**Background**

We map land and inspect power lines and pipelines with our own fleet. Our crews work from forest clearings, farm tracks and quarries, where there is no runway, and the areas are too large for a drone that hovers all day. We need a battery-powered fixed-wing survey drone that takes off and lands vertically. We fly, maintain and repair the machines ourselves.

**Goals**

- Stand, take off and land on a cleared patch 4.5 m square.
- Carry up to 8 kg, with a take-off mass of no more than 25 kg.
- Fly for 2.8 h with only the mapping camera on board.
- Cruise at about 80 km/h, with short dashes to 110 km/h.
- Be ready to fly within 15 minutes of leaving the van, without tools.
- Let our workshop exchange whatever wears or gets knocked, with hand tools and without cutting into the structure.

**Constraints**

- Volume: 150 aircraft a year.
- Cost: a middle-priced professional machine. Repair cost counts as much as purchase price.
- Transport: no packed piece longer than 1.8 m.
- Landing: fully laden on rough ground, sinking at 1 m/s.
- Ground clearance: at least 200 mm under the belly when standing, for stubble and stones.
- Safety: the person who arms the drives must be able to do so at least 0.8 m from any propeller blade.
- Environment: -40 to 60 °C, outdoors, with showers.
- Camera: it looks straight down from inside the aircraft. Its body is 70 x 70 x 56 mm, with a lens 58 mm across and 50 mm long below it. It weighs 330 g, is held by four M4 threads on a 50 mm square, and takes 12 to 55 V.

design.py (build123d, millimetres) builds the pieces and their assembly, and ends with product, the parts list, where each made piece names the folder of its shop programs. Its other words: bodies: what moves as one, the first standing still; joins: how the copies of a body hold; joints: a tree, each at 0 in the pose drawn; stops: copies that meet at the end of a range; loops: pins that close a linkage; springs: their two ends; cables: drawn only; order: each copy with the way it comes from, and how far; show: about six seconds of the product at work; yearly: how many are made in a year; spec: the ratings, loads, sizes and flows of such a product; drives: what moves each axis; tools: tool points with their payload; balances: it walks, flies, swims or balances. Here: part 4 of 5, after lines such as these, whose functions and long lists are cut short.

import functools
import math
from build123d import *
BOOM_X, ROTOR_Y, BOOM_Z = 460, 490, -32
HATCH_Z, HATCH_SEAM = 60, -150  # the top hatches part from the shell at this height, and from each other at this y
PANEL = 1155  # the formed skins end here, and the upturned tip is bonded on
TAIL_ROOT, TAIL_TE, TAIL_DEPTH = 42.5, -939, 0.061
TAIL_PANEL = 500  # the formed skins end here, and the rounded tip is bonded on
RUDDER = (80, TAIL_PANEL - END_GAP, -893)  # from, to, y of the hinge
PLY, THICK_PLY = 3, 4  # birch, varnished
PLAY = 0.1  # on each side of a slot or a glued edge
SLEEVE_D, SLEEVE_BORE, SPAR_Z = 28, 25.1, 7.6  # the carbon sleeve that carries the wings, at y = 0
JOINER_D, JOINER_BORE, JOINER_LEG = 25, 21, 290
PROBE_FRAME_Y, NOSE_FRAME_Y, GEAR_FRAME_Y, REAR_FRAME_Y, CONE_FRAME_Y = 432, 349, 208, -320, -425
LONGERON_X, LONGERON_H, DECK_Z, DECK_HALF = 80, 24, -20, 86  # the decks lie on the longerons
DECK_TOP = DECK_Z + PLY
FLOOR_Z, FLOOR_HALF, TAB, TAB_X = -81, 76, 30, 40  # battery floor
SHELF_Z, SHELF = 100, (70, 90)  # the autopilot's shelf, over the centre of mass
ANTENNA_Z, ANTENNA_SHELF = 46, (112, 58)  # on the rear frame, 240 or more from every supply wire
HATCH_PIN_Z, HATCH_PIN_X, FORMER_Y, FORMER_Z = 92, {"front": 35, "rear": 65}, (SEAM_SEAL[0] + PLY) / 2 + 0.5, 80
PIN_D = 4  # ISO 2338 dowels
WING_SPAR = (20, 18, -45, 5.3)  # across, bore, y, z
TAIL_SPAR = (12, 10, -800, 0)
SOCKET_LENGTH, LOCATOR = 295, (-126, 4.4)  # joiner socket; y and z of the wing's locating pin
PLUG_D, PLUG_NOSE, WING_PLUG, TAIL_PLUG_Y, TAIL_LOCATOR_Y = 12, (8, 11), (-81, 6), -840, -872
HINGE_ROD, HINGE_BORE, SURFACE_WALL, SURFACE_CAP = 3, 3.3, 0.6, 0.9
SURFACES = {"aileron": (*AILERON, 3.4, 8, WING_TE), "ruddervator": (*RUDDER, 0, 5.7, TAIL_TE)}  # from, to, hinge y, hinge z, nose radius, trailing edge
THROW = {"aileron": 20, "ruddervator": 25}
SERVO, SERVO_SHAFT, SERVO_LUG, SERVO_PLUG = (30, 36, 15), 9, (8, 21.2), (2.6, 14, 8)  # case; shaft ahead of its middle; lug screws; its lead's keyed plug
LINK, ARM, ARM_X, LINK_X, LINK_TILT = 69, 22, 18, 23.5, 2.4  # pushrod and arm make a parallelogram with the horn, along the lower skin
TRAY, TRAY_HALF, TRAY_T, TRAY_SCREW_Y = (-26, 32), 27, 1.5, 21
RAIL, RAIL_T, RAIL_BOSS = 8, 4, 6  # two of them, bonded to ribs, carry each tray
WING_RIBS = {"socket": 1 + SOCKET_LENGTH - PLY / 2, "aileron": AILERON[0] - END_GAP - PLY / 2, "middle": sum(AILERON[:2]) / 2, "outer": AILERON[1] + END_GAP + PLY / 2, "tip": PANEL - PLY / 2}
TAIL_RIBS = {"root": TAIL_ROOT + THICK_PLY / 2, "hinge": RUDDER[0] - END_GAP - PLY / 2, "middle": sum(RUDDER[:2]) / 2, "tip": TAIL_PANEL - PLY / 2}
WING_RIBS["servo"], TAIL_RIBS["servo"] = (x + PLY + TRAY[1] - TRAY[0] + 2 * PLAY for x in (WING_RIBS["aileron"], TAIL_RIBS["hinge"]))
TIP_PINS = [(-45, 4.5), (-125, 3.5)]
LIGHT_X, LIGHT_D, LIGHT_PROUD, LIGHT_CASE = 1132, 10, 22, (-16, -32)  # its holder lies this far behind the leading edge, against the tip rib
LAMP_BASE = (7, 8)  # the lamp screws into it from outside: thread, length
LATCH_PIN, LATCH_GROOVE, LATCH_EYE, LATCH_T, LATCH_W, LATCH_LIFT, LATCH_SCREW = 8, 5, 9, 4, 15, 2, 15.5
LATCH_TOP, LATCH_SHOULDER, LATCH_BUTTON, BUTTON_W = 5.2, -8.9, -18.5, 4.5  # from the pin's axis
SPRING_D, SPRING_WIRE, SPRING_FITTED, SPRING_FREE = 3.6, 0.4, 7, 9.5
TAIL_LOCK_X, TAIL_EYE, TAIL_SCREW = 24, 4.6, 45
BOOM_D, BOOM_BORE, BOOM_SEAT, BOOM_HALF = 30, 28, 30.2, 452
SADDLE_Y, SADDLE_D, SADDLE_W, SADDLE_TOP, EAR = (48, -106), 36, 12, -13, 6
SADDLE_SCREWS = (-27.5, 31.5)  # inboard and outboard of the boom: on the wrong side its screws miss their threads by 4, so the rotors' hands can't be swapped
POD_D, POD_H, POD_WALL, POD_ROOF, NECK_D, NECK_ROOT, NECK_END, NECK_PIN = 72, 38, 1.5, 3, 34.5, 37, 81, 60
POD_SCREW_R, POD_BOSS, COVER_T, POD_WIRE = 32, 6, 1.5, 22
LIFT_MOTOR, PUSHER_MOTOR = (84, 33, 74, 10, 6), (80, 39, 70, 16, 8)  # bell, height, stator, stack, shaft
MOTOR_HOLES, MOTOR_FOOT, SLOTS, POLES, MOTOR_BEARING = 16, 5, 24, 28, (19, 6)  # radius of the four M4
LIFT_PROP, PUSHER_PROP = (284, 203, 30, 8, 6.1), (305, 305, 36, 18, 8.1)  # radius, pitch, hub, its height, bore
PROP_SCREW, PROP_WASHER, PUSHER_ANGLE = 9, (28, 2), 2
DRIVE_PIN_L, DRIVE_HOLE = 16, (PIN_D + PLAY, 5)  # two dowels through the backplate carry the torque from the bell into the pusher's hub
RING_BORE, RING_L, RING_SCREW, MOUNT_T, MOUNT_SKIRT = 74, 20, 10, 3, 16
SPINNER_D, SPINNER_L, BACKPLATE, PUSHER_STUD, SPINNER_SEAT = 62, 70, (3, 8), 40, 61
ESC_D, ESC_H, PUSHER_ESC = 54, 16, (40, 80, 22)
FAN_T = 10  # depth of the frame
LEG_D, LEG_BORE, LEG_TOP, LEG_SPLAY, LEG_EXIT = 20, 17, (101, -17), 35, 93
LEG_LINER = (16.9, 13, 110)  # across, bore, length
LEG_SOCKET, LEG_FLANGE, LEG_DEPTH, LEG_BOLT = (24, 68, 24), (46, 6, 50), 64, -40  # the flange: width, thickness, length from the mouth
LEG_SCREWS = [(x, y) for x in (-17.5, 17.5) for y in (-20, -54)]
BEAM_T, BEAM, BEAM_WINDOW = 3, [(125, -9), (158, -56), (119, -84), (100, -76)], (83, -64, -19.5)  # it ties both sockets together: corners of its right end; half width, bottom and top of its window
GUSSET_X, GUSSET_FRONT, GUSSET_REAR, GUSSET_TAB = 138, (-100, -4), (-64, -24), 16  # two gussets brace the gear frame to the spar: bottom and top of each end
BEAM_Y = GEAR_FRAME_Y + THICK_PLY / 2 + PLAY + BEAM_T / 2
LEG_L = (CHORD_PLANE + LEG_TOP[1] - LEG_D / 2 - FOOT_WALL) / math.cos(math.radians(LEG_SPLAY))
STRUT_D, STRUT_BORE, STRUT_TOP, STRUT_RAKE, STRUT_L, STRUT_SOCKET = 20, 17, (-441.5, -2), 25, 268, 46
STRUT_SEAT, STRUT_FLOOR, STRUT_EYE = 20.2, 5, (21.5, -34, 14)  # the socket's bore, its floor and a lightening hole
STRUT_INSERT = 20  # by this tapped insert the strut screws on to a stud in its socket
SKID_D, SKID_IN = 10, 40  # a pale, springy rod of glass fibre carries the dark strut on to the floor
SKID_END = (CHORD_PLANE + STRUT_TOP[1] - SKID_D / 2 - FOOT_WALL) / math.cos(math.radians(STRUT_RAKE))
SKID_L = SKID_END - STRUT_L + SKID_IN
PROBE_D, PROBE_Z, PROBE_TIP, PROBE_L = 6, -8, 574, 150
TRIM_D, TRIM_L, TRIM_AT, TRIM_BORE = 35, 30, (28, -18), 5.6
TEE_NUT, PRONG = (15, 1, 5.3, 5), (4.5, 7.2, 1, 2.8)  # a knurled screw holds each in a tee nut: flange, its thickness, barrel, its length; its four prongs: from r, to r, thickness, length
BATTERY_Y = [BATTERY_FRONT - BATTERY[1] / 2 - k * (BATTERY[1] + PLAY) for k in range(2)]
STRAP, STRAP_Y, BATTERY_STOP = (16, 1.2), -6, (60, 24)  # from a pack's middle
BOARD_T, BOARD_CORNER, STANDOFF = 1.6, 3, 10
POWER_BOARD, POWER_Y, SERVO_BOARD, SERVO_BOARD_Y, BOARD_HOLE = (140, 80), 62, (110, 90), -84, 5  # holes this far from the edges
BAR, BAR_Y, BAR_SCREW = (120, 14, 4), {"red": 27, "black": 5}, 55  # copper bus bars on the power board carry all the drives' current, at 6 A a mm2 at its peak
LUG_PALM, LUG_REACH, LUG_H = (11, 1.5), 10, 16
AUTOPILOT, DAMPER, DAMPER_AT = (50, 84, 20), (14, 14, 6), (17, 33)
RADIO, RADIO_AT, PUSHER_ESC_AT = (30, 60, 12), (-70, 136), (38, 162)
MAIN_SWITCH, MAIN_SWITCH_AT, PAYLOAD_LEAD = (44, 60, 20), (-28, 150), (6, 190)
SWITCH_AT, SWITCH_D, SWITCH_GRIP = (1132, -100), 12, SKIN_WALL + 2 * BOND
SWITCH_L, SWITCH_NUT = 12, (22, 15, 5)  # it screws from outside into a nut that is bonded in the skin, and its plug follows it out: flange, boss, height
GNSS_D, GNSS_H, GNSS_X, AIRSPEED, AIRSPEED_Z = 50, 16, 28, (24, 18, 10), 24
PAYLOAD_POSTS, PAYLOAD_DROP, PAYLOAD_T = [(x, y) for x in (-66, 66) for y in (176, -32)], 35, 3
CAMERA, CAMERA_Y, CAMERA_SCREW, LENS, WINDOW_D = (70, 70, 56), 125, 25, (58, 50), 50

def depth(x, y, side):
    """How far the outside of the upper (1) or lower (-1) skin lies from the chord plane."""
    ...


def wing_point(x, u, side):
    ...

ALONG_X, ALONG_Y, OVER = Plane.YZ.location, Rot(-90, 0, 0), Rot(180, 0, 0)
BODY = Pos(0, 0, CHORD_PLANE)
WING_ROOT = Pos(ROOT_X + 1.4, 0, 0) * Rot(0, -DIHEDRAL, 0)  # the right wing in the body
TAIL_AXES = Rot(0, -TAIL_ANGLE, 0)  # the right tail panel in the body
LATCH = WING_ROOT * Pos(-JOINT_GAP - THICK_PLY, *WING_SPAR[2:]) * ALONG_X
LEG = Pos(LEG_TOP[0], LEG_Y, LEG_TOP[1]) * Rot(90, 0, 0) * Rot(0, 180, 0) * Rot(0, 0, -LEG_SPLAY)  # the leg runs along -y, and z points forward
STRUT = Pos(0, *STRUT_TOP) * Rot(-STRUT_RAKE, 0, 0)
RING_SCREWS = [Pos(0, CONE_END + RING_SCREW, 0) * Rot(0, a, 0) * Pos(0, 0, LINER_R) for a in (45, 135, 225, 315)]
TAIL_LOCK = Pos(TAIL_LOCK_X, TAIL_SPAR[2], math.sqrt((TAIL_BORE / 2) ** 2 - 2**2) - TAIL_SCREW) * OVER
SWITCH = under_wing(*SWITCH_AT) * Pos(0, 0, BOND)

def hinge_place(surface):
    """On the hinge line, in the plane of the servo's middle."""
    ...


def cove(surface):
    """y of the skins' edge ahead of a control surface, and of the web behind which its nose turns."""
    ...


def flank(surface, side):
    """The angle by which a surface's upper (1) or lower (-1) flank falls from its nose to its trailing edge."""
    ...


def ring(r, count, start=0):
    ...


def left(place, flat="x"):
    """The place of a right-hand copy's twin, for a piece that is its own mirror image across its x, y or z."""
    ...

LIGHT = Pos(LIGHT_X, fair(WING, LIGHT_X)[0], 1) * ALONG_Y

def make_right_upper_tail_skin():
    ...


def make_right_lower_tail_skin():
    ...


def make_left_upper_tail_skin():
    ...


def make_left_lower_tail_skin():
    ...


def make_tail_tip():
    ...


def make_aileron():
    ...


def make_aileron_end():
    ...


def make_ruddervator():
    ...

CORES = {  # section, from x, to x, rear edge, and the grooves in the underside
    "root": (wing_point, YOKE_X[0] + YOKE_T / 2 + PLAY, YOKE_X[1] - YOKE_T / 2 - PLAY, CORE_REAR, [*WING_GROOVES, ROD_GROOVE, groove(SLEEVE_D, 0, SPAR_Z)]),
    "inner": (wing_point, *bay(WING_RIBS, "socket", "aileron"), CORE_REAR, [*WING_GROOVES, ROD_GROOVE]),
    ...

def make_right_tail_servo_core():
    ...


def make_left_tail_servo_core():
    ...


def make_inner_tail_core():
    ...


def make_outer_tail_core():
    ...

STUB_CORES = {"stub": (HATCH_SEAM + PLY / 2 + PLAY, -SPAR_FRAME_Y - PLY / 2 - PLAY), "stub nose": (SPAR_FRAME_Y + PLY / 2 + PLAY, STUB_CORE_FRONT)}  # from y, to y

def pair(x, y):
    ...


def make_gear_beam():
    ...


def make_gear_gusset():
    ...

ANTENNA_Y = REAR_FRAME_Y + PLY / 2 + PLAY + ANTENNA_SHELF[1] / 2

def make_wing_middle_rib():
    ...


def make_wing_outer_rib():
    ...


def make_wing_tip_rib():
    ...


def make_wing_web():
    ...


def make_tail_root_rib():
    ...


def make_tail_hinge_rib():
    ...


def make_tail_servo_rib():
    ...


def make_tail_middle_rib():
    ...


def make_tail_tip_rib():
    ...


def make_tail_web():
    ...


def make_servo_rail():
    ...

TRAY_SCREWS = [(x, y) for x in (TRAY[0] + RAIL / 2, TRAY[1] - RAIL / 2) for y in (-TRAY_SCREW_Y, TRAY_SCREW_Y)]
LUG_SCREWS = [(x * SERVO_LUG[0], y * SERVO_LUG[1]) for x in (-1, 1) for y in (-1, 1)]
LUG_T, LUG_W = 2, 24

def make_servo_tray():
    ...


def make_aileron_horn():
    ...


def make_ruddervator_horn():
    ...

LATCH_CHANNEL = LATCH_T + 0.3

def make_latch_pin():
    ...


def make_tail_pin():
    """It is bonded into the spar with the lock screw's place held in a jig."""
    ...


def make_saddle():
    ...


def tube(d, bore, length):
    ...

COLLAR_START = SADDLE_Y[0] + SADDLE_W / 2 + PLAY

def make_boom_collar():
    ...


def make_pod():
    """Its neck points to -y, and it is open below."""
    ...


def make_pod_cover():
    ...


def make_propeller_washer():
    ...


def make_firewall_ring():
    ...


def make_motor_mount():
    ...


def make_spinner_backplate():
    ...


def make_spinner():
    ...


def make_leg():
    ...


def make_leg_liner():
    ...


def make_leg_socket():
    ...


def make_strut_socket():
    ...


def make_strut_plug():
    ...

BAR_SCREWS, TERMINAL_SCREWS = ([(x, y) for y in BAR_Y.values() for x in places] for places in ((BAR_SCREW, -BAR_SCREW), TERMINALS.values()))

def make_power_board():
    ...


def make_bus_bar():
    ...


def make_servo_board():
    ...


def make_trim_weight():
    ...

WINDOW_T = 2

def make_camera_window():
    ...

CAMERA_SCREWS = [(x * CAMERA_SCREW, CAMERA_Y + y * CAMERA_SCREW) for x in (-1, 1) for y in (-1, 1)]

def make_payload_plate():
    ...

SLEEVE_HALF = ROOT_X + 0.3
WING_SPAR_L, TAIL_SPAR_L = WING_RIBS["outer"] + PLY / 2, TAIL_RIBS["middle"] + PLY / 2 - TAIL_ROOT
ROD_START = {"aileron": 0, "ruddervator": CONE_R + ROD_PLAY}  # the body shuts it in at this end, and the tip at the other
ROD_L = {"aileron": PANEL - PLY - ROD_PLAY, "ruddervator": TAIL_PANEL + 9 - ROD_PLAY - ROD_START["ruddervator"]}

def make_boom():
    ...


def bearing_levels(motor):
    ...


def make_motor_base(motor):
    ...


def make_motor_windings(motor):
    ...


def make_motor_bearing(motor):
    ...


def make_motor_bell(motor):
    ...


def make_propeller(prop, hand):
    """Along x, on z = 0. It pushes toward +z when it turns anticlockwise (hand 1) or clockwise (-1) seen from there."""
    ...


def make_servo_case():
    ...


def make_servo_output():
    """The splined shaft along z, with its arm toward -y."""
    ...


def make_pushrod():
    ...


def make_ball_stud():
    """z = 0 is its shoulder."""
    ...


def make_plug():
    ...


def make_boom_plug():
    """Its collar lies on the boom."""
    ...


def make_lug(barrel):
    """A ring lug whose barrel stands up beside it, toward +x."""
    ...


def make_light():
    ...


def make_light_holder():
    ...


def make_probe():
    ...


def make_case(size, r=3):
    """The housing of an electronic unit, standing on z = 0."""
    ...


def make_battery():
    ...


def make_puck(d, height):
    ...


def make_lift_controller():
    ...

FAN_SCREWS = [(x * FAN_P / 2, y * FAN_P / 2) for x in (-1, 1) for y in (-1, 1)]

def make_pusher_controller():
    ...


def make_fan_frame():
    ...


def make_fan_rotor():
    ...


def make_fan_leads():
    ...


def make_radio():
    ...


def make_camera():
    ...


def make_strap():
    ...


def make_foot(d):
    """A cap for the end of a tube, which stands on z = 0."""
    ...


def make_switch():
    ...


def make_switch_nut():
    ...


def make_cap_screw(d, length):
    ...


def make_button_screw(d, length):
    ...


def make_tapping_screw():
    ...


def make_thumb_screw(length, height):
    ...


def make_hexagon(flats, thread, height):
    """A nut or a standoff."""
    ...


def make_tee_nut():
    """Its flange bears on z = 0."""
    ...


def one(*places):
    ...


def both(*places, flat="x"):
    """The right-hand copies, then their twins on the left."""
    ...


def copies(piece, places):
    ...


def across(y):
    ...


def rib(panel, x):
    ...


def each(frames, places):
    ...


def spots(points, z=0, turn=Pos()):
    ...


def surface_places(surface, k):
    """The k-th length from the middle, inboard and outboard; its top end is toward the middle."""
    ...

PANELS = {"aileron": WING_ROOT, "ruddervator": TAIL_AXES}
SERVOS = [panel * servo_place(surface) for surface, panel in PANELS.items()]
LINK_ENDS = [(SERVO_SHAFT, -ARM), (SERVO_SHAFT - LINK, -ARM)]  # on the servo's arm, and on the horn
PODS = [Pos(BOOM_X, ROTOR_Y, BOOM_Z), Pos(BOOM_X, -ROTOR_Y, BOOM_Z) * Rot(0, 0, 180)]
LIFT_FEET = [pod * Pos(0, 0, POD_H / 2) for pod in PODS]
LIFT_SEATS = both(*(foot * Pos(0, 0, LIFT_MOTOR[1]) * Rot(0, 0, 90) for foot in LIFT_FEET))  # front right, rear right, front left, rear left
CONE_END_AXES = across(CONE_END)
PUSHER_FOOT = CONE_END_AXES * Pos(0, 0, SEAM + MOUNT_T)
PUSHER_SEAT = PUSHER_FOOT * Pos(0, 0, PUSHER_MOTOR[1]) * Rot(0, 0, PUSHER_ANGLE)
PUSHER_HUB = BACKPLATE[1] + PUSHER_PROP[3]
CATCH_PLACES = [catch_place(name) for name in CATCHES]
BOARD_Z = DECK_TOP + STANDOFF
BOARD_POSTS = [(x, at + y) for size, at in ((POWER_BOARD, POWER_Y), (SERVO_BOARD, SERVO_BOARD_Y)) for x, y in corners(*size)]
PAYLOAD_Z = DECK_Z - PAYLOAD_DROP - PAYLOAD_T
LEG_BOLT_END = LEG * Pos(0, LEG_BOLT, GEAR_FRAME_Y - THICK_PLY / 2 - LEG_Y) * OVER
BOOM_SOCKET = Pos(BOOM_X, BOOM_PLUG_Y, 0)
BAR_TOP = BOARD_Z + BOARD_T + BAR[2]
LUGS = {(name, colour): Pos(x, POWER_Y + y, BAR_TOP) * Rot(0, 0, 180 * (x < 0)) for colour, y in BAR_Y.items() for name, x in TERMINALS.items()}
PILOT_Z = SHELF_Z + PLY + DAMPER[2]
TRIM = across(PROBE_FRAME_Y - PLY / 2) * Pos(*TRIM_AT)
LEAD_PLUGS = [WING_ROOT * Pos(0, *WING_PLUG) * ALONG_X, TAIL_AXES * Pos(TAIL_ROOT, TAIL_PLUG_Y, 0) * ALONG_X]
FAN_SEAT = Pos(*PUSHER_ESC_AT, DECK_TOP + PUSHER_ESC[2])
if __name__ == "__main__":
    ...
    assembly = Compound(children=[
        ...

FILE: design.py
        *copies(make_wing_middle_rib(), both(rib(WING_ROOT, WING_RIBS["middle"]), flat="z")),  # Wing middle rib
        *copies(make_wing_outer_rib(), both(rib(WING_ROOT, WING_RIBS["outer"]), flat="z")),  # Wing outer rib
        *copies(make_wing_tip_rib(), both(rib(WING_ROOT, WING_RIBS["tip"]), flat="z")),  # Wing tip rib
        *copies(make_wing_web(), both(WING_ROOT * across(cove("aileron")[1]), flat="z")),  # Wing web
        *copies(make_latch_pin(), both(LATCH)),  # Latch pin
        *copies(tube(PIN_D, 0, 10), both(*(WING_ROOT * Pos(PANEL - 5, y, z) * ALONG_X for y, z in TIP_PINS))),  # Tip pin
        *copies(tube(PIN_D, 0, 16), both(WING_ROOT * Pos(-10, *LOCATOR) * ALONG_X, TAIL_AXES * Pos(TAIL_ROOT - 10, TAIL_LOCATOR_Y, 0) * ALONG_X)),  # Locating pin
        *copies(make_plug(), both(*LEAD_PLUGS, flat="y")),  # Servo lead plug
        *copies(make_light(), both(WING_ROOT * LIGHT, flat="y")),  # Navigation light
        *copies(make_light_holder(), both(WING_ROOT * LIGHT, flat="y")),  # Light holder
        *copies(tube(HINGE_ROD, 0, ROD_L["aileron"]), both(WING_ROOT * Pos(ROD_START["aileron"], *SURFACES["aileron"][2:4]) * ALONG_X)),  # Aileron hinge rod
        *copies(make_aileron(), both(*surface_places("aileron", 1), flat="y")),  # Aileron
        *copies(make_aileron_end(), both(*surface_places("aileron", 2), flat="y")),  # Aileron end
        *copies(make_aileron_horn(), both(WING_ROOT * hinge_place("aileron") * Pos(ARM_X, 0, 0) * Rot(-flank("aileron", -1), 0, 0))),  # Aileron horn
        # tail
        BODY * TAIL_AXES * make_right_upper_tail_skin(),  # Right upper tail skin-1
        BODY * TAIL_AXES * make_right_lower_tail_skin(),  # Right lower tail skin-1
        BODY * left(TAIL_AXES) * make_left_upper_tail_skin(),  # Left upper tail skin-1
        BODY * left(TAIL_AXES) * make_left_lower_tail_skin(),  # Left lower tail skin-1
        *copies(make_tail_tip(), both(TAIL_AXES, flat="z")),  # Tail tip
        BODY * TAIL_AXES * make_right_tail_servo_core(),  # Right tail servo core-1
        BODY * left(TAIL_AXES) * make_left_tail_servo_core(),  # Left tail servo core-1
        *copies(make_inner_tail_core(), both(TAIL_AXES, flat="z")),  # Inner tail core
        *copies(make_outer_tail_core(), both(TAIL_AXES, flat="z")),  # Outer tail core
        *copies(tube(*TAIL_SPAR[:2], TAIL_SPAR_L), both(TAIL_AXES * Pos(TAIL_ROOT, *TAIL_SPAR[2:]) * ALONG_X)),  # Tail spar
        *copies(make_tail_pin(), both(TAIL_AXES * Pos(0, *TAIL_SPAR[2:]) * ALONG_X)),  # Tail pin
        *copies(make_thumb_screw(TAIL_SCREW, 9.5), both(TAIL_AXES * TAIL_LOCK)),  # Tail screw
        *copies(make_tail_root_rib(), both(rib(TAIL_AXES, TAIL_RIBS["root"]), flat="z")),  # Tail root rib
        *copies(make_tail_hinge_rib(), both(rib(TAIL_AXES, TAIL_RIBS["hinge"]), flat="z")),  # Tail hinge rib
        *copies(make_tail_servo_rib(), both(rib(TAIL_AXES, TAIL_RIBS["servo"]), flat="z")),  # Tail servo rib
        *copies(make_tail_middle_rib(), both(rib(TAIL_AXES, TAIL_RIBS["middle"]), flat="z")),  # Tail middle rib
        *copies(make_tail_tip_rib(), both(rib(TAIL_AXES, TAIL_RIBS["tip"]), flat="z")),  # Tail tip rib
        *copies(make_tail_web(), both(TAIL_AXES * across(cove("ruddervator")[1]), flat="z")),  # Tail web
        *copies(tube(HINGE_ROD, 0, ROD_L["ruddervator"]), both(TAIL_AXES * Pos(ROD_START["ruddervator"], RUDDER[2], 0) * ALONG_X)),  # Ruddervator hinge rod
        *copies(make_ruddervator(), both(*surface_places("ruddervator", 1), flat="y")),  # Ruddervator
        *copies(make_ruddervator_horn(), both(TAIL_AXES * hinge_place("ruddervator") * Pos(ARM_X, 0, 0) * Rot(-flank("ruddervator", -1), 0, 0))),  # Ruddervator horn
        # servos: right wing, right tail, left wing, left tail
        *copies(make_servo_rail(), both(*each(SERVOS, spots([(TRAY[0] + RAIL / 2, 0), (TRAY[1] - RAIL / 2, 0)], -SERVO[2] / 2)))),  # Servo rail
        *copies(make_servo_tray(), both(*SERVOS, flat="y")),  # Servo tray
        *copies(make_servo_case(), both(*SERVOS, flat="z")),  # Servo case
        *copies(make_servo_output(), both(*each(SERVOS, [Pos(ARM_X, SERVO_SHAFT, 0) * ALONG_X]))),  # Servo output
        *copies(make_tapping_screw(), both(*each(SERVOS, spots(LUG_SCREWS, LUG_T / 2)))),  # Servo screw
        *copies(make_tapping_screw(), both(*each(SERVOS, spots(TRAY_SCREWS, -SERVO[2] / 2 - TRAY_T, OVER)))),  # Tray screw
        *copies(make_pushrod(), both(*each(SERVOS, [Pos(LINK_X, *LINK_ENDS[1])]))),  # Pushrod
        *copies(make_ball_stud(), both(*each(SERVOS, [Pos(ARM_X + 1.5, *end) * ALONG_X for end in LINK_ENDS]))),  # Ball stud
        *copies(make_hexagon(5, 2.5, 2), both(*each(SERVOS, [Pos(ARM_X - 3.5, *end) * ALONG_X for end in LINK_ENDS]))),  # Stud nut, thread lock
        # booms and lift drives: front right, rear right, front left, rear left
        *copies(make_boom(), both(Pos(BOOM_X, 0, BOOM_Z))),  # Boom
        *copies(make_saddle(), both(*(Pos(BOOM_X, 0, BOOM_Z) * across(y) for y in SADDLE_Y), flat="z")),  # Saddle
        *copies(make_thumb_screw(16, 9.5), both(*spots([(BOOM_X + x, y) for y in SADDLE_Y for x in SADDLE_SCREWS], SADDLE_TOP - EAR, OVER))),  # Saddle screw
        *copies(make_button_screw(3, 6), both(*spots([(BOOM_X, y) for y in SADDLE_Y], BOOM_Z - SADDLE_D / 2, OVER))),  # Saddle pin screw, thread lock
        *copies(make_boom_collar(), both(Pos(BOOM_X, COLLAR_START, BOOM_Z) * ALONG_Y)),  # Boom collar
        *copies(make_boom_plug(), both(BOOM_SOCKET)),  # Boom plug
        *copies(make_pod(), both(*PODS)),  # Pod
        *copies(make_button_screw(3, 6), both(*each(PODS, [Pos(0, -NECK_PIN, -NECK_D / 2) * OVER]))),  # Neck screw, thread lock
        *copies(make_pod_cover(), both(*each(PODS, [Pos(0, 0, -(POD_H + COVER_T) / 2)]))),  # Pod cover
        *copies(make_button_screw(3, 8), both(*each(PODS, spots(ring(POD_SCREW_R, 4, 45), -POD_H / 2 - COVER_T, OVER)))),  # Cover screw, thread lock
        *copies(make_lift_controller(), both(*each(PODS, [Pos(0, 0, -POD_H / 2)]))),  # Lift speed controller
        *copies(make_motor_base(LIFT_MOTOR), both(*LIFT_FEET)),  # Lift motor base
        *copies(make_motor_windings(LIFT_MOTOR), both(*LIFT_FEET)),  # Lift motor stator
        *copies(make_motor_bearing(LIFT_MOTOR), both(*each(LIFT_FEET, [Pos(0, 0, z) for z in bearing_levels(LIFT_MOTOR)]))),  # Lift motor bearing
        *copies(make_motor_bell(LIFT_MOTOR), each(LIFT_SEATS, [Pos(0, 0, -LIFT_MOTOR[1])])),  # Lift motor bell
        *copies(make_cap_screw(4, 8), both(*each(LIFT_FEET, spots(ring(MOTOR_HOLES, 4, 45), -POD_ROOF, OVER)))),  # Lift motor screw, thread lock
        *copies(make_propeller(LIFT_PROP, -1), [LIFT_SEATS[0], LIFT_SEATS[3]]),  # Lift propeller CW
        *copies(make_propeller(LIFT_PROP, 1), [LIFT_SEATS[1], LIFT_SEATS[2]]),  # Lift propeller CCW
        *copies(make_propeller_washer(), each(LIFT_SEATS, [Pos(0, 0, LIFT_PROP[3] + PROP_WASHER[1] / 2)])),  # Propeller washer
        *copies(make_cap_screw(3, 16), each(LIFT_SEATS, spots(pair(PROP_SCREW, 0), LIFT_PROP[3] + PROP_WASHER[1]))),  # Propeller screw, thread lock
        # pusher
        BODY * CONE_END_AXES * make_firewall_ring(),  # Firewall ring-1
        BODY * CONE_END_AXES * make_motor_mount(),  # Motor mount-1
        *copies(make_button_screw(3, 8), one(*RING_SCREWS)),  # Firewall screw, thread lock
        BODY * PUSHER_FOOT * make_motor_base(PUSHER_MOTOR),  # Pusher motor base-1
        BODY * PUSHER_FOOT * make_motor_windings(PUSHER_MOTOR),  # Pusher motor stator-1
        *copies(make_motor_bearing(PUSHER_MOTOR), one(*(PUSHER_FOOT * Pos(0, 0, z) for z in bearing_levels(PUSHER_MOTOR)))),  # Pusher motor bearing
        BODY * PUSHER_FOOT * Rot(0, 0, PUSHER_ANGLE) * make_motor_bell(PUSHER_MOTOR),  # Pusher motor bell-1
        *copies(make_cap_screw(4, 8), one(*each([PUSHER_FOOT], spots(ring(MOTOR_HOLES, 4, 45), -MOUNT_T, OVER)))),  # Pusher motor screw, thread lock
        BODY * PUSHER_SEAT * make_spinner_backplate(),  # Spinner backplate-1
        *copies(tube(PIN_D, 0, DRIVE_PIN_L), one(*each([PUSHER_SEAT], spots(pair(PROP_SCREW, 0), (BACKPLATE[1] - DRIVE_PIN_L) / 2)))),  # Drive pin
        BODY * PUSHER_SEAT * Pos(0, 0, PUSHER_HUB) * OVER * make_propeller(PUSHER_PROP, 1),  # Pusher propeller-1
        BODY * PUSHER_SEAT * Pos(0, 0, PUSHER_HUB) * tube(16, 8.4, 1.6),  # Pusher washer-1
        BODY * PUSHER_SEAT * Pos(0, 0, PUSHER_HUB + 1.6) * make_hexagon(13, 8, 9.2),  # Pusher nut-1
        BODY * PUSHER_SEAT * Pos(0, 0, BACKPLATE[0]) * make_spinner(),  # Spinner-1
        BODY * PUSHER_SEAT * Pos(0, 0, BACKPLATE[0] + SPINNER_SEAT) * make_cap_screw(3, 30),  # Spinner screw, nylon patch-1
        # legs
        BODY * across(BEAM_Y) * make_gear_beam(),  # Gear beam-1
        *copies(make_gear_gusset(), both(rib(Pos(), GUSSET_X), flat="z")),  # Gear gusset
        *copies(make_leg_socket(), both(LEG)),  # Leg socket
        *copies(make_button_screw(4, 10), both(*each([LEG], spots(LEG_SCREWS, -LEG_SOCKET[2] / 2 - BEAM_T, OVER)))),  # Socket screw, thread lock
        *copies(make_leg(), both(LEG, flat="z")),  # Leg
        *copies(make_leg_liner(), both(LEG, flat="z")),  # Leg liner
        *copies(make_cap_screw(4, 40), both(LEG * Pos(0, LEG_BOLT, LEG_SOCKET[2] / 2))),  # Leg bolt
        *copies(tube(9, 4.3, 0.8), both(LEG_BOLT_END)),  # Leg washer
        *copies(make_hexagon(7, 4, 5), both(LEG_BOLT_END * Pos(0, 0, 0.8))),  # Leg nut
        *copies(make_foot(LEG_D), both(LEG * Pos(0, -LEG_L, 0) * ALONG_Y)),  # Main foot
        BODY * STRUT * ALONG_X * make_strut_socket(),  # Strut socket-1
        BODY * STRUT * OVER * tube(STRUT_D, STRUT_BORE, STRUT_L),  # Tail strut-1
        BODY * STRUT * OVER * tube(STRUT_BORE - PLAY, 4, STRUT_INSERT),  # Strut insert-1
        BODY * STRUT * Pos(0, 0, STRUT_FLOOR) * make_cap_screw(4, 16),  # Strut screw, nylon patch-1
        BODY * STRUT * Pos(0, 0, -STRUT_L) * make_strut_plug(),  # Strut plug-1
        BODY * STRUT * Pos(0, 0, -SKID_END) * tube(SKID_D, 0, SKID_L),  # Skid-1
        BODY * STRUT * Pos(0, 0, -SKID_END) * make_foot(SKID_D),  # Tail foot-1
        # equipment
        *copies(make_battery(), one(*(Pos(0, y, FLOOR_Z + PLY) for y in BATTERY_Y))),  # Battery
        *copies(make_strap(), one(*(Pos(0, y + STRAP_Y, FLOOR_Z) for y in BATTERY_Y))),  # Battery strap
        *copies(make_trim_weight(), both(TRIM)),  # Trim weight
        *copies(make_tee_nut(), both(TRIM * Pos(0, 0, -PLY) * OVER)),  # Trim nut
        *copies(make_thumb_screw(TAIL_SCREW, 9.5), both(TRIM * Pos(0, 0, TRIM_L))),  # Trim screw, nylon patch
        BODY * Pos(0, POWER_Y, BOARD_Z) * make_power_board(),  # Power board-1
        *copies(make_bus_bar(), one(*(Pos(0, POWER_Y + y, BAR_TOP - BAR[2] / 2) for y in BAR_Y.values()))),  # Bus bar
        *copies(make_button_screw(3, 6), one(*each([Pos(0, POWER_Y, 0)], spots(BAR_SCREWS, BOARD_Z, OVER)))),  # Bar screw, thread lock
        *copies(make_lug(9), one(*(place for (name, _), place in LUGS.items() if name == "packs"))),  # Pack lug
        *copies(make_lug(6), one(*(place for (name, _), place in LUGS.items() if name != "packs"))),  # Drive lug
        *copies(make_button_screw(5, 6), one(*each(LUGS.values(), [Pos(0, 0, LUG_PALM[1])]))),  # Terminal screw, thread lock
        BODY * Pos(*MAIN_SWITCH_AT, DECK_TOP) * make_case(MAIN_SWITCH),  # Main switch-1
        BODY * Pos(0, SERVO_BOARD_Y, BOARD_Z) * make_servo_board(),  # Servo board-1
        *copies(make_hexagon(5.5, 3, STANDOFF), one(*spots(BOARD_POSTS, DECK_TOP))),  # Board standoff
        *copies(make_button_screw(3, 6), one(*spots(BOARD_POSTS, DECK_Z, OVER), *spots(BOARD_POSTS, BOARD_Z + BOARD_T))),  # Board screw, thread lock
        *copies(make_case(DAMPER, 1), one(*(Pos(x * DAMPER_AT[0], y * DAMPER_AT[1], SHELF_Z + PLY) for x in (-1, 1) for y in (-1, 1)))),  # Autopilot damper
        BODY * Pos(0, 0, PILOT_Z) * make_case(AUTOPILOT, 6),  # Autopilot-1
        BODY * Pos(*RADIO_AT, DECK_TOP) * make_radio(),  # Radio-1
        BODY * Pos(*PUSHER_ESC_AT, DECK_TOP) * make_pusher_controller(),  # Pusher speed controller-1
        BODY * FAN_SEAT * make_fan_frame(),  # Fan frame-1
        BODY * FAN_SEAT * make_fan_rotor(),  # Fan rotor-1
        BODY * FAN_SEAT * make_fan_leads(),  # Fan leads-1
        *copies(make_cap_screw(3, 16), one(*each([FAN_SEAT], spots(FAN_SCREWS, FAN_T)))),  # Fan screw, nylon patch
        BODY * WING_ROOT * SWITCH * make_switch(),  # Arming switch-1
        BODY * WING_ROOT * SWITCH * Pos(0, 0, -SWITCH_GRIP) * make_switch_nut(),  # Switch nut-1
        *copies(make_puck(GNSS_D, GNSS_H), both(Pos(GNSS_X, ANTENNA_Y, ANTENNA_Z + PLY))),  # Satellite receiver
        BODY * Pos(0, 0, AIRSPEED_Z) * across(PROBE_FRAME_Y - PLY / 2) * make_case(AIRSPEED),  # Airspeed sensor-1
        BODY * Pos(0, PROBE_TIP, PROBE_Z) * ALONG_Y * make_probe(),  # Pitot probe-1
        *copies(make_hexagon(7, 4, PAYLOAD_DROP), one(*spots(PAYLOAD_POSTS, DECK_Z, OVER))),  # Payload post
        *copies(make_button_screw(4, 10), one(*spots(PAYLOAD_POSTS, DECK_TOP))),  # Post screw, thread lock
        BODY * Pos(0, 0, PAYLOAD_Z + PAYLOAD_T / 2) * make_payload_plate(),  # Payload plate-1
        *copies(make_thumb_screw(8, 9.5), one(*spots(PAYLOAD_POSTS, PAYLOAD_Z, OVER))),  # Payload screw
        BODY * Pos(0, CAMERA_Y, PAYLOAD_Z) * make_camera(),  # Mapping camera-1
        *copies(make_cap_screw(4, 8), one(*spots(CAMERA_SCREWS, PAYLOAD_Z + PAYLOAD_T))),  # Camera screw, thread lock
        BODY * Pos(0, CAMERA_Y, WINDOW_T / 2 - depth(0, CAMERA_Y, -1) + 0.3) * make_camera_window(),  # Camera window-1
    ])


# ---------------------------------------------------------------- pieces
def made(material, finish, *names):
    return {name: {"folder": name.lower().replace(" ", "_"), "material": material, "finish": finish} for name in names}


def unit(name, material, finish, grams, *threads, **more):
    return {"bought": name, "material": material, "finish": finish, "grams": grams, **({"threads": list(threads)} if threads else {}), **more}


def thread(male, d, start, end, x=0, y=0):
    return {"male": male, "d": d, "pitch": {2.5: 0.45, 3: 0.5, 4: 0.7, 7: 0.75, 8: 1.25, 12: 0.75}[d], "from": [x, y, start], "to": [x, y, end]}


def carbon(d, bore, length, what="tube"):
    size = f"{d} x {bore}" if bore else d
    return unit(f"carbon fibre {what} {size}, {length:.0f} long", "carbon fibre", "black", round(0.00122 * (d * d - bore * bore) * length))


def thumb_screw(length, high, grams):
    return unit(f"knurled thumb screw M4 x {length} with nylon locking patch, " + ("with collar, head 16 x 9.5" if high else "low, head 16 x 3.5"), "stainless steel 303", "stainless steel", grams, thread(True, 4, 0, -length))


def standoff(d, length, flats, grams):
    return unit(f"threaded aluminium spacer M{d} x {length}, tapped at both ends, spanner size {flats}", "aluminium", "aluminium", grams, thread(False, d, 0, length / 2), thread(False, d, length, length / 2))


def motor(role, name, base, stator, bell, *bell_threads):
    return {f"{role} motor base": unit(name, "aluminium 7075", "black anodised", base, *(thread(False, 4, 0, MOTOR_FOOT, x, y) for x, y in ring(MOTOR_HOLES, 4, 45))),
            f"{role} motor stator": unit(name, "copper on silicon steel", "copper", stator),
            f"{role} motor bearing": unit(name, "bearing steel", "steel", 8),
            f"{role} motor bell": unit(name, "aluminium and steel", "black anodised", bell, *bell_threads)}


SERVO_NAME = "digital wing servo 36 x 15 x 30, steel gears 300:1, magnetic encoder, 7.4 V, 2 N m and 2.5 A at stall, with keyed plug"
WING_CORES = [name for name, (section, *_) in CORES.items() if section is wing_point]
FAN_NAME = "axial fan 40 x 40 x 10, 5 V, 11 m3/h"
PUSHROD_NAME = "pushrod M3, 69 between centres, with two ball studs M2.5"
PIECES = {
    **made("ASA", "white paint", "Lower shell", "Upper shell", "Front hatch", "Rear hatch", "Belly hatch", "Right wing tip", "Left wing tip", "Tail tip", "Aileron", "Aileron end", "Ruddervator",
           *(f"{hand} {face} {panel} skin" for hand in ("Right", "Left") for face in ("upper", "lower") for panel in ("wing", "tail"))),
    **made("plywood", "plywood", *(f"{name} frame" for name in ("Probe", "Nose", "Gear", "Front spar", "Rear spar", "Seam", "Rear", "Cone")), "Front former", "Rear former", "Rear bow", "Middle bow", "Front bow", "Longeron", "Keel",
           "Front deck", "Middle deck", "Battery floor", "Battery stop", "Autopilot shelf", "Antenna shelf", "Cone ring", "Upper seam rail", "Lower seam rail", "Rear seam rail", "Coaming", "Gear gusset", "Boom rib", "Stub rib", "Wing web", "Tail web", "Joiner stop", "Plug plate",
           *(f"Wing {name} rib" for name in ("root", "socket", "aileron", "servo", "middle", "outer", "tip")), *(f"Tail {name} rib" for name in TAIL_RIBS)),
    **made("ASA", "white plastic", "Front keeper", "Rear keeper", "Belly front keeper", "Belly rear keeper", "Belly nose keeper", "Socket arch", "Servo tray", "Servo rail", "Aileron horn", "Ruddervator horn"),
    **made("foam", "white", "Inner tail core", "Outer tail core", *(f"{hand} {name} core" for hand in ("Right", "Left") for name in (*WING_CORES, *STUB_CORES, "tail servo"))),
    **made("copper", "tin", "Bus bar"),
    **made("mild steel S235", "zinc steel", "Trim weight"),
    **made("ASA", "black paint", "Spinner", "Boom collar"),
    **made("aluminium 6061-T6", "black anodised", "Saddle", "Pod", "Pod cover", "Propeller washer", "Motor mount", "Spinner backplate", "Strut plug"),
    **made("aluminium 6061-T6", "aluminium", "Hardpoint", "Latch housing", "Catch plate", "Tail block", "Firewall ring", "Leg socket", "Strut socket", "Gear beam", "Payload plate", "Spar yoke", "Socket plate"),
    **made("aluminium 7075-T6", "aluminium", "Tail pin"),
    **made("stainless steel 303", "stainless steel", "Latch pin"),
    **made("stainless steel 304", "stainless steel", "Latch plate", "Latch spring"),
    **made("acrylic", "clear", "Camera window"),
    **made("FR4", "green", "Power board", "Servo board"),
    # Their maker cuts the carbon tubes to length, drills and slots the booms and legs, and moulds the joiners with their bend
    "Spar sleeve": carbon(SLEEVE_D, SLEEVE_BORE, 2 * SLEEVE_HALF),
    "Joiner socket": carbon(SLEEVE_D, SLEEVE_BORE, SOCKET_LENGTH),
    "Wing joiner": carbon(JOINER_D, JOINER_BORE, 2 * JOINER_LEG, "dihedral joiner tube"),
    "Wing spar": carbon(*WING_SPAR[:2], WING_SPAR_L),
    "Tail spar": carbon(*TAIL_SPAR[:2], TAIL_SPAR_L),
    "Boom": carbon(BOOM_D, BOOM_BORE, 2 * BOOM_HALF),
    "Tail strut": carbon(STRUT_D, STRUT_BORE, STRUT_L),
    "Leg": carbon(LEG_D, LEG_BORE, LEG_L),
    "Leg liner": carbon(*LEG_LINER, "ground tube"),
    "Skid": unit(f"pultruded glass fibre rod {SKID_D}, {SKID_L:.0f} long", "glass fibre", "white", round(0.00153 * SKID_D**2 * SKID_L)),
    "Strut insert": unit("tapped tube insert M4 for a bore of 17, 20 long", "PA6", "black plastic", 5, thread(False, 4, 0, STRUT_INSERT)),
    "Aileron hinge rod": carbon(HINGE_ROD, 0, ROD_L["aileron"], "rod"),
    "Ruddervator hinge rod": carbon(HINGE_ROD, 0, ROD_L["ruddervator"], "rod"),
    **motor("Lift", "brushless outrunner motor 7410, 220 KV, 24N28P, 44.4 V, 75 A, shaft 6, leads of 120 with bullet plugs", 45, 190, 130, *(thread(False, 3, LIFT_MOTOR[1], LIFT_MOTOR[1] - 8, x) for x in (-PROP_SCREW, PROP_SCREW))),
    **motor("Pusher", "brushless outrunner motor 7016, 170 KV, 24N28P, 44.4 V, 55 A, shaft 8", 50, 290, 180,
            thread(True, 8, PUSHER_MOTOR[1] + PUSHER_HUB - 2, PUSHER_MOTOR[1] + PUSHER_STUD), thread(False, 3, PUSHER_MOTOR[1] + PUSHER_STUD, PUSHER_MOTOR[1] + PUSHER_STUD - 10)),
    "Lift propeller CW": unit("carbon propeller 22.4 x 8, clockwise", "carbon fibre", "black", 48),
    "Lift propeller CCW": unit("carbon propeller 22.4 x 8, anticlockwise", "carbon fibre", "black", 48),
    "Pusher propeller": unit("carbon pusher propeller 24 x 12", "carbon fibre", "black", 90),
    "Lift speed controller": unit("round three-phase brushless speed controller, 12S, 80 A, with keyed plugs, its phase current limit set to 75 A", "aluminium", "black anodised", 75),
    # The propeller could draw 100 A at rest. Held to 55 A, the motor gives 3 N m and 4700 rpm there, and reaches 6500 rpm as the airspeed unloads it
    "Pusher speed controller": unit("three-phase field-oriented speed controller, 12S, 80 A, with heat sink and fan output, its phase current limit set to 55 A", "aluminium", "black anodised", 105,
                                    *(thread(False, 3, PUSHER_ESC[2], PUSHER_ESC[2] - 8, x, y) for x, y in FAN_SCREWS)),
    "Fan frame": unit(FAN_NAME, "pbt, glass-filled", "black plastic", 9.9),
    "Fan rotor": unit(FAN_NAME, "pbt, glass-filled, on a steel ring magnet", "dark grey plastic", 6.8),
    "Fan leads": unit(FAN_NAME, "copper wire in pvc", "red and black plastic", 0.17),
    "Main switch": unit("solid-state main switch with precharge, Hall current sensor and fused 5 A outlet, 60 V, 200 A, 400 A for 10 s", "aluminium", "black anodised", 90),
    "Pack lug": unit("tinned copper ring lug, 90 degrees, 16 mm2, M5", "copper", "tin", 7),
    "Drive lug": unit("tinned copper ring lug, 90 degrees, 6 mm2, M5", "copper", "tin", 3.5),
    "Servo case": unit(SERVO_NAME, "aluminium", "#c0281e anodised", 38),
    "Servo output": unit(SERVO_NAME, "aluminium and steel", "aluminium", 4),
    "Pushrod": unit(PUSHROD_NAME, "steel and nylon", "black plastic", 4),
    "Ball stud": unit(PUSHROD_NAME, "stainless steel", "stainless steel", 1, thread(True, 2.5, 0, -6)),
    "Servo lead socket": unit("floating blind-mate socket, 12 mm, keyed, front flange, 8 poles, 5 A", "PA6", "black plastic", 3),
    "Servo lead plug": unit("blind-mate plug, 12 mm, keyed, front flange, 8 poles, 5 A", "PA6", "black plastic", 3),

    "Boom socket": unit("floating blind-mate power socket, 34 x 16, keyed, rear wire exit, 2 poles of 150 A and 4 signals", "PA6", "#e0b020 plastic", 18),
    "Boom plug": unit("blind-mate power plug, 34 x 16, keyed, rear wire exit, 2 poles of 150 A and 4 signals", "PA6", "#e0b020 plastic", 22),
    "Navigation light": unit("LED navigation light, 10 mm, 7.4 V, 1 W, M7 screw base with centre contact", "polycarbonate", "white plastic", 4, thread(True, LAMP_BASE[0], LIGHT_CASE[0], LIGHT_CASE[0] - LAMP_BASE[1])),
    "Light holder": unit("lamp holder for an M7 screw base, with sprung centre contact", "PA6", "black plastic", 3, thread(False, LAMP_BASE[0], LIGHT_CASE[0], LIGHT_CASE[0] - LAMP_BASE[1] - 2)),
    "Battery": unit("lithium-ion battery 6S6P of 21700 power cells of 60 A, 22.2 V, 30 Ah, 360 A for 10 s, with fuse, protection, thermistor and anti-spark plug", "lithium cells", "#2a3f6e plastic", 2600),
    "Battery strap": unit("hook-and-loop strap, 16 wide", "nylon webbing", "black", 10, flexible=True),
    "Autopilot": unit("autopilot with two inertial units and two barometers, and a camera port, 5 V, 3 W", "aluminium", "#e07020 anodised", 75),
    "Autopilot damper": unit("self-adhesive silicone gel pad 14 x 14 x 6", "silicone", "blue", 1.3),
    "Radio": unit("900 MHz data radio with aerial, 5 V, 3 W", "ABS", "black plastic", 40),
    "Satellite receiver": unit("GNSS receiver with compass, 5 V, 0.5 W", "ABS", "black plastic", 32),
    "Airspeed sensor": unit("differential pressure sensor, 5 V", "ABS", "black plastic", 6),
    "Pitot probe": unit("pitot-static probe 6 x 150", "aluminium", "dark grey anodised", 9),
    "Mapping camera": unit("mapping camera, 24 megapixels, 35 mm lens, 12 to 55 V, 6 W, with trigger input, exposure mark and serial port on a keyed plug", "aluminium and glass", "black anodised", 330, *(thread(False, 4, 0, -8, x, y - CAMERA_Y) for x, y in CAMERA_SCREWS)),
    "Arming switch": unit("sealed arming push switch with LED, front mounting, M12 x 0.75 body, 5 V, with keyed plug", "PA6", "red plastic", 4, thread(True, SWITCH_D, 0, -SWITCH_L)),
    "Switch nut": unit("bond-on flange nut M12 x 0.75", "aluminium", "aluminium", 1.4, thread(False, SWITCH_D, 0, -SWITCH_NUT[2])),
    "Trim nut": unit("tee nut M4 x 6, four prongs, steel", "mild steel", "zinc steel", 2, thread(False, 4, -TEE_NUT[3], TEE_NUT[1])),
    "Hatch seal": unit("self-adhesive EPDM sponge strip 6 x 5, 2100 long", "EPDM foam", "light grey rubber", 10),
    "Seam seal": unit("EPDM sponge channel 9 x 6 for an edge of 3, 340 long", "EPDM foam", "light grey rubber", 3),
    "Motor grommet": unit("flanged cable grommet for a hole of 14, bore 11, 4 long", "EPDM rubber", "black rubber", 0.4),
    "Main foot": unit("round nylon glide cap for tube 20", "PA6", "light grey plastic", 10),  # it skids outward as the leg springs
    "Tail foot": unit("round rubber cap for tube 10", "rubber", "white rubber", 3),
    "Hatch screw": thumb_screw(12, False, 6.3),
    "Payload screw": thumb_screw(8, True, 8.2),
    "Saddle screw": thumb_screw(16, True, 9),
    "Tail screw": thumb_screw(TAIL_SCREW, True, 11.8),
    "Trim screw, nylon patch": thumb_screw(TAIL_SCREW, True, 11.8),
    "Board standoff": standoff(3, STANDOFF, 5.5, 0.6),
    "Payload post": standoff(4, PAYLOAD_DROP, 7, 3.1),
    **{name: {"bought": size} for size, names in {
        "ISO7380 M3x6": ["Neck screw, thread lock", "Saddle pin screw, thread lock", "Board screw, thread lock", "Bar screw, thread lock"], "ISO7380 M5x6": ["Terminal screw, thread lock"], "ISO7380 M3x8": ["Cover screw, thread lock", "Firewall screw, thread lock"],
        "ISO7380 M3x10": ["Latch screw, thread lock", "Boom socket screw, nylon patch"], "ISO4762 M4x16": ["Strut screw, nylon patch"],
        "ISO7380 M4x10": ["Socket screw, thread lock", "Post screw, thread lock"], "ISO4762 M3x16": ["Propeller screw, thread lock", "Fan screw, nylon patch"], "ISO4762 M3x30": ["Spinner screw, nylon patch"],
        "ISO4762 M4x8": ["Lift motor screw, thread lock", "Pusher motor screw, thread lock", "Camera screw, thread lock"], "ISO4762 M4x40": ["Leg bolt"], "ISO7089 M4": ["Leg washer"], "ISO10511 M4": ["Leg nut"],
        "ISO7040 M8": ["Pusher nut"], "ISO7089 M8": ["Pusher washer"], "ISO4032 M2.5": ["Stud nut, thread lock"], "TAPPING 2.2x6.5": ["Servo screw", "Tray screw", "Plug screw"], "INSERT M4x6": ["Keeper insert"],
        "ISO2338 4x10": ["Hatch pin", "Tip pin"], "ISO2338 4x16": ["Locating pin", "Drive pin"]}.items() for name in names},
}

# ---------------------------------------------------------------- joins, joints and order
BODIES, JOINS, JOINTS, LOOPS, STOPS, SPRINGS, DRIVES, CABLES = {"airframe": []}, [], [], [], [], [], [], []
HANDS = ("Right", "Left")
UP, DOWN, FORE, AFT, OUT, IN = (0, 0, 1), (0, 0, -1), (0, 1, 0), (0, -1, 0), (1, 0, 0), (-1, 0, 0)


def named(name, group=0, count=1):
    """The copies of a piece in its group-th set of count."""
    return [f"{name}-{group * count + k + 1}" for k in range(count)]


def first(*names):
    return [f"{name}-1" for name in names]


def nth(k, *names):
    return [f"{name}-{k + 1}" for name in names]


def point(place, at=(0, 0, 0), hand=0):
    p = (BODY * place * Pos(at)).position
    return [round(-p.X if hand else p.X, 3), round(p.Y, 3), round(p.Z, 3)]


def way(place, direction, hand=0):
    v = (place * Pos(Vector(direction).normalized())).position - place.position
    return [round(-v.X if hand else v.X, 5), round(v.Y, 5), round(v.Z, 5)]


def put(names, direction=None, travel=0, place=Pos(), hand=0, **more):
    return {"put": names, **({"from": way(place, direction, hand), "travel": travel} if direction else {}), **more}


def group(name, steps, *how, **more):
    return [{"group": name, "steps": steps}, put([f"@{name}"], *how, **more)]


def join(these, those, how="glue"):
    JOINS.extend([a, b, how] for a in these for b in those)


def hinge(name, on, place, at, axis, hand=0, reach=None):
    JOINTS.append({"name": name, "type": "hinge", "on": on, "moves": name, "at": point(place, at, hand), "axis": way(place, axis, hand), **({"range": [-reach, reach]} if reach else {})})


def surface_copies(surface, hand):
    """Its lengths, from the root outward."""
    middle, ends = named(surface.capitalize(), hand, 2), named("Aileron end", hand, 2) if surface == "aileron" else []
    return [*ends[:1], *middle, *ends[1:]]


def hang(surface, hand):
    """Its lengths are cemented together on a rod, and it goes in from behind."""
    lengths = surface_copies(surface, hand)
    JOINS.extend([a, b, "glue"] for a, b in zip(lengths, lengths[1:]))
    return group(f"{HANDS[hand].lower()} {surface}", [put(lengths[:1]), *(put([name], OUT, 10, PANELS[surface], hand) for name in lengths[1:])], AFT, 50, PANELS[surface], hand)


def linkage(surface, hand):
    """A control surface's servo, pushrod and joints; gives the steps that fit them."""
    k = 2 * hand + list(PANELS).index(surface)
    name, place, title = f"{HANDS[hand].lower()} {surface}", SERVOS[k % 2], surface.capitalize()
    tray, case, output, rod = nth(k, "Servo tray", "Servo case", "Servo output", "Pushrod")
    studs, nuts, lengths, arm = named("Ball stud", k, 2), named("Stud nut, thread lock", k, 2), surface_copies(surface, hand), f"{title} horn-{hand + 1}"
    BODIES.update({f"{name} servo": [output, studs[0], nuts[0]], f"{name} pushrod": [rod], name: [*lengths, arm, studs[1], nuts[1]]})
    hinge(f"{name} servo", "airframe", place, (ARM_X, SERVO_SHAFT, 0), OUT, hand, THROW[surface])
    hinge(f"{name} pushrod", f"{name} servo", place, (LINK_X, *LINK_ENDS[0]), OUT, hand, THROW[surface])
    hinge(name, "airframe", place, (ARM_X, SERVO_SHAFT - LINK, 0), OUT, hand, THROW[surface])
    LOOPS.append({"between": [f"{name} pushrod", name], "at": point(place, (LINK_X, *LINK_ENDS[1]), hand), "axis": way(place, OUT, hand)})  # both ends are ball joints
    DRIVES.append({"joint": f"{name} servo", "by": [case, output], "rated": 1, "peak": 2, "speed": 400})
    join(lengths[:1], [arm])
    servo = [put([tray]), put([case, output], UP, 30, place, hand), put(named("Servo screw", k, 4), UP, 15, place, hand)]
    return [put([arm], DOWN, 20, place, hand), *group(f"{name} servo", servo, DOWN, 25, place, hand), put(named("Tray screw", k, 4), DOWN, 10, place, hand),
            put([rod, *studs], OUT, 12, place, hand), put(nuts, IN, 8, place, hand)]


def fit_connector(panel, half, hand):
    """The socket (0) or plug (1) at the root of a wing (0) or tail panel (1); it goes in from outside."""
    place, side, name = LEAD_PLUGS[panel], DOWN if half else UP, "Servo lead plug" if half else "Servo lead socket"
    return [put(nth(2 * hand + panel, name), side, 25, place, hand), put(named("Plug screw", 4 * hand + 2 * half + panel, 2), side, 12, place, hand)]


def wing(hand):
    on = lambda names, direction, travel, **more: put(names, direction, travel, WING_ROOT, hand, **more)
    root, spar, socket, web, rod, pin, light, holder = nth(hand, "Wing root rib", "Wing spar", "Joiner socket", "Wing web", "Aileron hinge rod", "Latch pin", "Navigation light", "Light holder")
    socket_rib, inner, servo, middle, outer, end = nth(hand, *(f"Wing {name} rib" for name in ("socket", "aileron", "servo", "middle", "outer", "tip")))
    upper, lower, tip = first(*(f"{HANDS[hand]} {name}" for name in ("upper wing skin", "lower wing skin", "wing tip")))
    yokes, rails, pins, (locator, seat) = named("Spar yoke", hand, 2), named("Servo rail", 2 * hand, 2), named("Tip pin", hand, 2), nth(2 * hand, "Locating pin") + nth(3 * hand + 1, "Plug plate")
    cores, (stop, inner_stop) = first(*(f"{HANDS[hand]} {name} core" for name in WING_CORES)), named("Joiner stop", hand, 2)
    join([spar], [root, *yokes, socket_rib, inner, servo, middle, outer, pin, *cores])
    join([socket], [root, *yokes, socket_rib, stop, cores[0]])
    join([inner_stop], first("Spar sleeve"))
    join([upper, lower], [root, socket_rib, inner, servo, middle, outer, end, web, *cores])
    for these, those in (([root], [locator, seat, yokes[0]]), ([socket_rib], yokes[1:]), ([web], [inner, outer]), ([web], [servo, middle]), (rails[:1], [inner]), (rails[1:], [servo]), ([upper], [lower]),
                         ([end, tip], pins), ([tip, holder], [end])):
        join(these, those)
    nut, switch = ([] if hand else [put(first(name), side, 30, WING_ROOT * SWITCH)] for name, side in (("Switch nut", DOWN), ("Arming switch", UP)))
    join([] if hand else first("Switch nut"), [lower])
    steps = [put([root]), on([seat], OUT, 20), on([spar, socket], OUT, 20), on([stop], OUT, 10), on(yokes[:1], OUT, 1130), on(cores[:1], UP, 45), on(yokes[1:], OUT, 850), on([socket_rib], OUT, 850),
             on(cores[1:2], UP, 45), on([inner], OUT, 620), on(cores[2:3], UP, 45), on([servo], OUT, 560), on(cores[3:4], UP, 45), on([middle], OUT, 320), on(cores[4:], UP, 45), on([web], AFT, 90),
             on([outer], OUT, 20), on(rails, DOWN, 30), on([pin, locator], IN, 30), on([lower], DOWN, 30), on([end], UP, 30), on([holder], UP, 30), *nut, on([upper], UP, 40), on(pins, OUT, 12), on([tip], OUT, 12),
             # what wears goes in once the wing is closed, and comes out the same way
             *fit_connector(0, 1, hand), on([light], FORE, 35), *switch, *hang("aileron", hand), on([rod], IN, PANEL), *linkage("aileron", hand)]
    lift = [LATCH_LIFT * v for v in way(WING_ROOT, UP, hand)]
    joiner = [put([name], OUT, JOINER_LEG + 10, hand=hand) for name in (inner_stop, *nth(hand, "Wing joiner"))]
    return [*fit_connector(0, 0, hand), *joiner, *group(f"{HANDS[hand].lower()} wing", steps, OUT, JOINER_LEG + 10, WING_ROOT, hand, aside={f"Latch plate-{hand + 1}": lift})]


def tail(hand):
    on = lambda names, direction, travel: put(names, direction, travel, TAIL_AXES, hand)
    spar, web, rod, pin, tip, *cores = nth(hand, "Tail spar", "Tail web", "Ruddervator hinge rod", "Tail pin", "Tail tip", "Inner tail core", "Outer tail core")
    root, inner, servo, middle, end = nth(hand, *(f"Tail {name} rib" for name in ("root", "hinge", "servo", "middle", "tip")))
    upper, lower, roof = first(*(f"{HANDS[hand]} {name}" for name in ("upper tail skin", "lower tail skin", "tail servo core")))
    rails, (locator, seat) = named("Servo rail", 2 * hand + 1, 2), nth(2 * hand + 1, "Locating pin") + nth(3 * hand + 2, "Plug plate")
    join([spar], [root, inner, servo, middle, pin, cores[0]])
    join([upper, lower], [root, inner, servo, middle, end, web, roof, *cores])
    for these, those in (([root], [locator, seat]), ([web], [inner, servo, middle, end]), (rails[:1], [inner]), (rails[1:], [servo]), ([upper], [lower]), ([tip], [end]), (cores[1:], [middle])):
        join(these, those)
    steps = [put([root]), on([seat], OUT, 20), on([spar], OUT, 20), on([inner], OUT, 240), on([roof], UP, 30), on([servo], OUT, 180), on(cores[:1], OUT, 160), on([middle], OUT, 20), on(cores[1:], OUT, 10), on([web], AFT, 70),
             on([end], OUT, 20), on(rails, DOWN, 25), on([pin, locator], IN, 35), on([lower], DOWN, 25), on([upper], UP, 25), on([tip], OUT, 15),
             *fit_connector(1, 1, hand), *hang("ruddervator", hand), on([rod], IN, TAIL_PANEL), *linkage("ruddervator", hand)]
    return [*fit_connector(1, 0, hand), *group(f"{HANDS[hand].lower()} tail", steps, OUT, 40, TAIL_AXES, hand), on(nth(hand, "Tail screw"), DOWN, TAIL_SCREW + 5)]


def stub(hand):
    """The cores of a wing stub, and the ribs, hardpoints and latch at its end."""
    boom_rib, end, housing, plate, spring = nth(hand, "Boom rib", "Stub rib", "Latch housing", "Latch plate", "Latch spring")
    points, seat, name = named("Hardpoint", hand, 2), nth(3 * hand, "Plug plate"), f"{HANDS[hand].lower()} latch"
    cores = first(*(f"{HANDS[hand]} {bay} core" for bay in STUB_CORES))
    join(cores, [boom_rib, *first("Lower shell", "Upper shell")])
    join([boom_rib, end], [*points, *first("Spar sleeve", "Lower shell", "Upper shell")])
    join([boom_rib], first("Front spar frame", "Rear spar frame", "Seam frame"))
    join([end], seat)
    join(nth(hand, "Socket plate"), points[1:] + first("Spar sleeve"))
    BODIES[name] = [plate]
    middle = -LATCH_CHANNEL / 2
    JOINTS.append({"name": name, "type": "slide", "on": "airframe", "moves": name, "at": point(LATCH, (0, 0, middle), hand), "axis": way(WING_ROOT, UP, hand), "range": [0, LATCH_LIFT]})
    STOPS.extend({"joint": name, "at": at, "between": [plate, housing]} for at in (0, LATCH_LIFT))
    SPRINGS.append({"copy": spring, "from": [name, point(LATCH, (0, LATCH_TOP, middle), hand)], "to": ["airframe", point(LATCH, (0, LATCH_TOP + SPRING_FITTED, middle), hand)]})
    on = lambda names, travel: put(names, OUT, travel, WING_ROOT, hand)
    latch = [put([housing]), on([plate], 10), on([spring], 10), on([end], 10), on(named("Latch screw, thread lock", hand, 2), 15), put(seat, IN, 15, WING_ROOT, hand)]
    return [put([boom_rib], OUT, 90, hand=hand), put(cores, UP, 70), put(points, OUT, 90, hand=hand), put(nth(hand, "Socket plate"), DOWN, 20), *group(name, latch, OUT, 25, hand=hand)]


ROTORS = ["front right rotor", "rear right rotor", "front left rotor", "rear left rotor"]
LIFT_PROPELLERS = ["Lift propeller CW-1", "Lift propeller CCW-1", "Lift propeller CCW-2", "Lift propeller CW-2"]
TURNS = dict(zip(ROTORS, (-1, 1, 1, -1)))


def pod(k):
    body, cover, controller, base, stator, bell = nth(k, "Pod", "Pod cover", "Lift speed controller", "Lift motor base", "Lift motor stator", "Lift motor bell")
    BODIES[ROTORS[k]] = [bell, LIFT_PROPELLERS[k], *nth(k, "Propeller washer"), *named("Propeller screw, thread lock", k, 2)]
    hinge(ROTORS[k], "airframe", LIFT_FEET[k % 2], (0, 0, LIFT_MOTOR[1] / 2), UP, k // 2)
    # 0.043 N m an ampere at 48 A and at 75 A, less losses; hover at 25 kg takes 1.5 to 1.9. On packs run down to 3.4 V a cell the four still lift 1.6 times that mass, and 1.45 times at 60 C
    DRIVES.append({"joint": ROTORS[k], "by": [stator, bell], "rated": 2, "peak": 3.2, "speed": 7500 * 6})
    join([cover], [controller])
    join([body], nth(k, "Motor grommet"))
    join([body], nth(k // 2, "Boom"))
    steps = [put([body]), put(nth(k, "Motor grommet"), UP, 10), put([base, stator, *named("Lift motor bearing", k, 2), bell], UP, 20), put(named("Lift motor screw, thread lock", k, 4), DOWN, 45),
             *group(f"cover {k + 1}", [put([cover]), put([controller], UP, 10)], DOWN, 30), put(named("Cover screw, thread lock", k, 4), DOWN, 12)]
    return [*group(f"pod {k + 1}", steps, AFT if k % 2 else FORE, 55), put(nth(k, "Neck screw, thread lock"), DOWN, 10)]


def boom(hand):
    (spar, collar, plug), (front, rear) = nth(hand, "Boom", "Boom collar", "Boom plug"), named("Saddle", hand, 2)
    join([spar], [collar, plug, front, rear])
    steps = [put([spar]), put([front], FORE, 430), put([rear], AFT, 380), put(named("Saddle pin screw, thread lock", hand, 2), DOWN, 10), put([collar], FORE, 410), put([plug], UP, 30), *pod(2 * hand), *pod(2 * hand + 1)]
    socket = [put(nth(hand, "Boom socket"), DOWN, 30), put(named("Boom socket screw, nylon patch", hand, 2), DOWN, 15)]
    return [*socket, *group(f"{HANDS[hand].lower()} boom", steps, DOWN, 70), put(named("Saddle screw", hand, 4), DOWN, 25)]


def leg(hand):
    tube, liner, foot = nth(hand, "Leg", "Leg liner", "Main foot")
    join([foot, liner], [tube])
    return [*group(f"{HANDS[hand].lower()} leg", [put([tube]), put([liner], FORE, LEG_LINER[2] + 10, LEG, hand)], AFT, 125, LEG, hand), put(nth(hand, "Leg bolt"), path=[[0, 42, 0], [30 * (2 * hand - 1), 0, 0], [0, 0, 200]]), put(nth(hand, "Leg washer"), AFT, 10), put(nth(hand, "Leg nut"), AFT, 10), put([foot], AFT, 35, LEG, hand)]


KEEPERS = dict(zip(first("Front keeper", "Rear keeper", "Belly front keeper", "Belly rear keeper", "Belly nose keeper"), first("Nose frame", "Cone frame", "Gear frame", "Seam frame", "Nose frame")))


def fit_keeper(k, direction):
    block, frame = list(KEEPERS.items())[k]
    join([block], [frame])
    join([block], nth(k, "Keeper insert"), "press")  # the knurled insert is melted in
    return group(f"keeper {k + 1}", [put([block]), put(nth(k, "Keeper insert"), UP, 10, CATCH_PLACES[k])], direction, 10)


def fit_deck(k, name):
    """A deck with the standoffs of its board above it and two payload posts below."""
    posts = [k + 1, k + 3]
    steps = [put([name]), put(named("Board standoff", k, 4), UP, 10), put(named("Board screw, thread lock", k, 4), DOWN, 10),
             put([f"Payload post-{n}" for n in posts], DOWN, 10), put([f"Post screw, thread lock-{n}" for n in posts], UP, 15)]
    return group(f"deck {k + 1}", steps, UP, 190)


def top_hatch(k, name, slide, bows=()):
    skin, seat, plate, pins = f"{name} hatch-1", f"{name} former-1", f"Catch plate-{k + 1}", named("Hatch pin", k, 2)
    join([skin], [seat, *bows, plate])
    join([seat], pins)
    steps = [put([skin]), *group(f"former {k + 1}", [put([seat]), put(pins, FORE, 15)], DOWN, 70), *(put([bow], DOWN, 100) for bow in bows), put([plate], UP, 12, CATCH_PLACES[k])]
    tip = {"turn": {"at": point(Pos(0, HATCH_SEAM, HATCH_PIN_Z)), "axis": OUT, "angle": -1}} if name == "Rear" else {}  # its end lifts over the shell's lip
    return [*group(f"hatch {k + 1}", steps, path=[[0, slide, 0], [0, 0, 90]], **tip), put(nth(k, "Hatch screw"), UP, 18, CATCH_PLACES[k])]


LONGERONS, SHELLS, PACKS, STRAPS = named("Longeron", 0, 2), first("Lower shell", "Upper shell"), named("Battery", 0, 2), named("Battery strap", 0, 2)
KEELS, GUSSETS, UPPER_RAILS, LOWER_RAILS, REAR_RAILS = (named(name, 0, 2) for name in ("Keel", "Gear gusset", "Upper seam rail", "Lower seam rail", "Rear seam rail"))
MAIN_FRAMES = first("Nose frame", "Gear frame", "Front spar frame", "Rear spar frame", "Seam frame", "Rear frame")
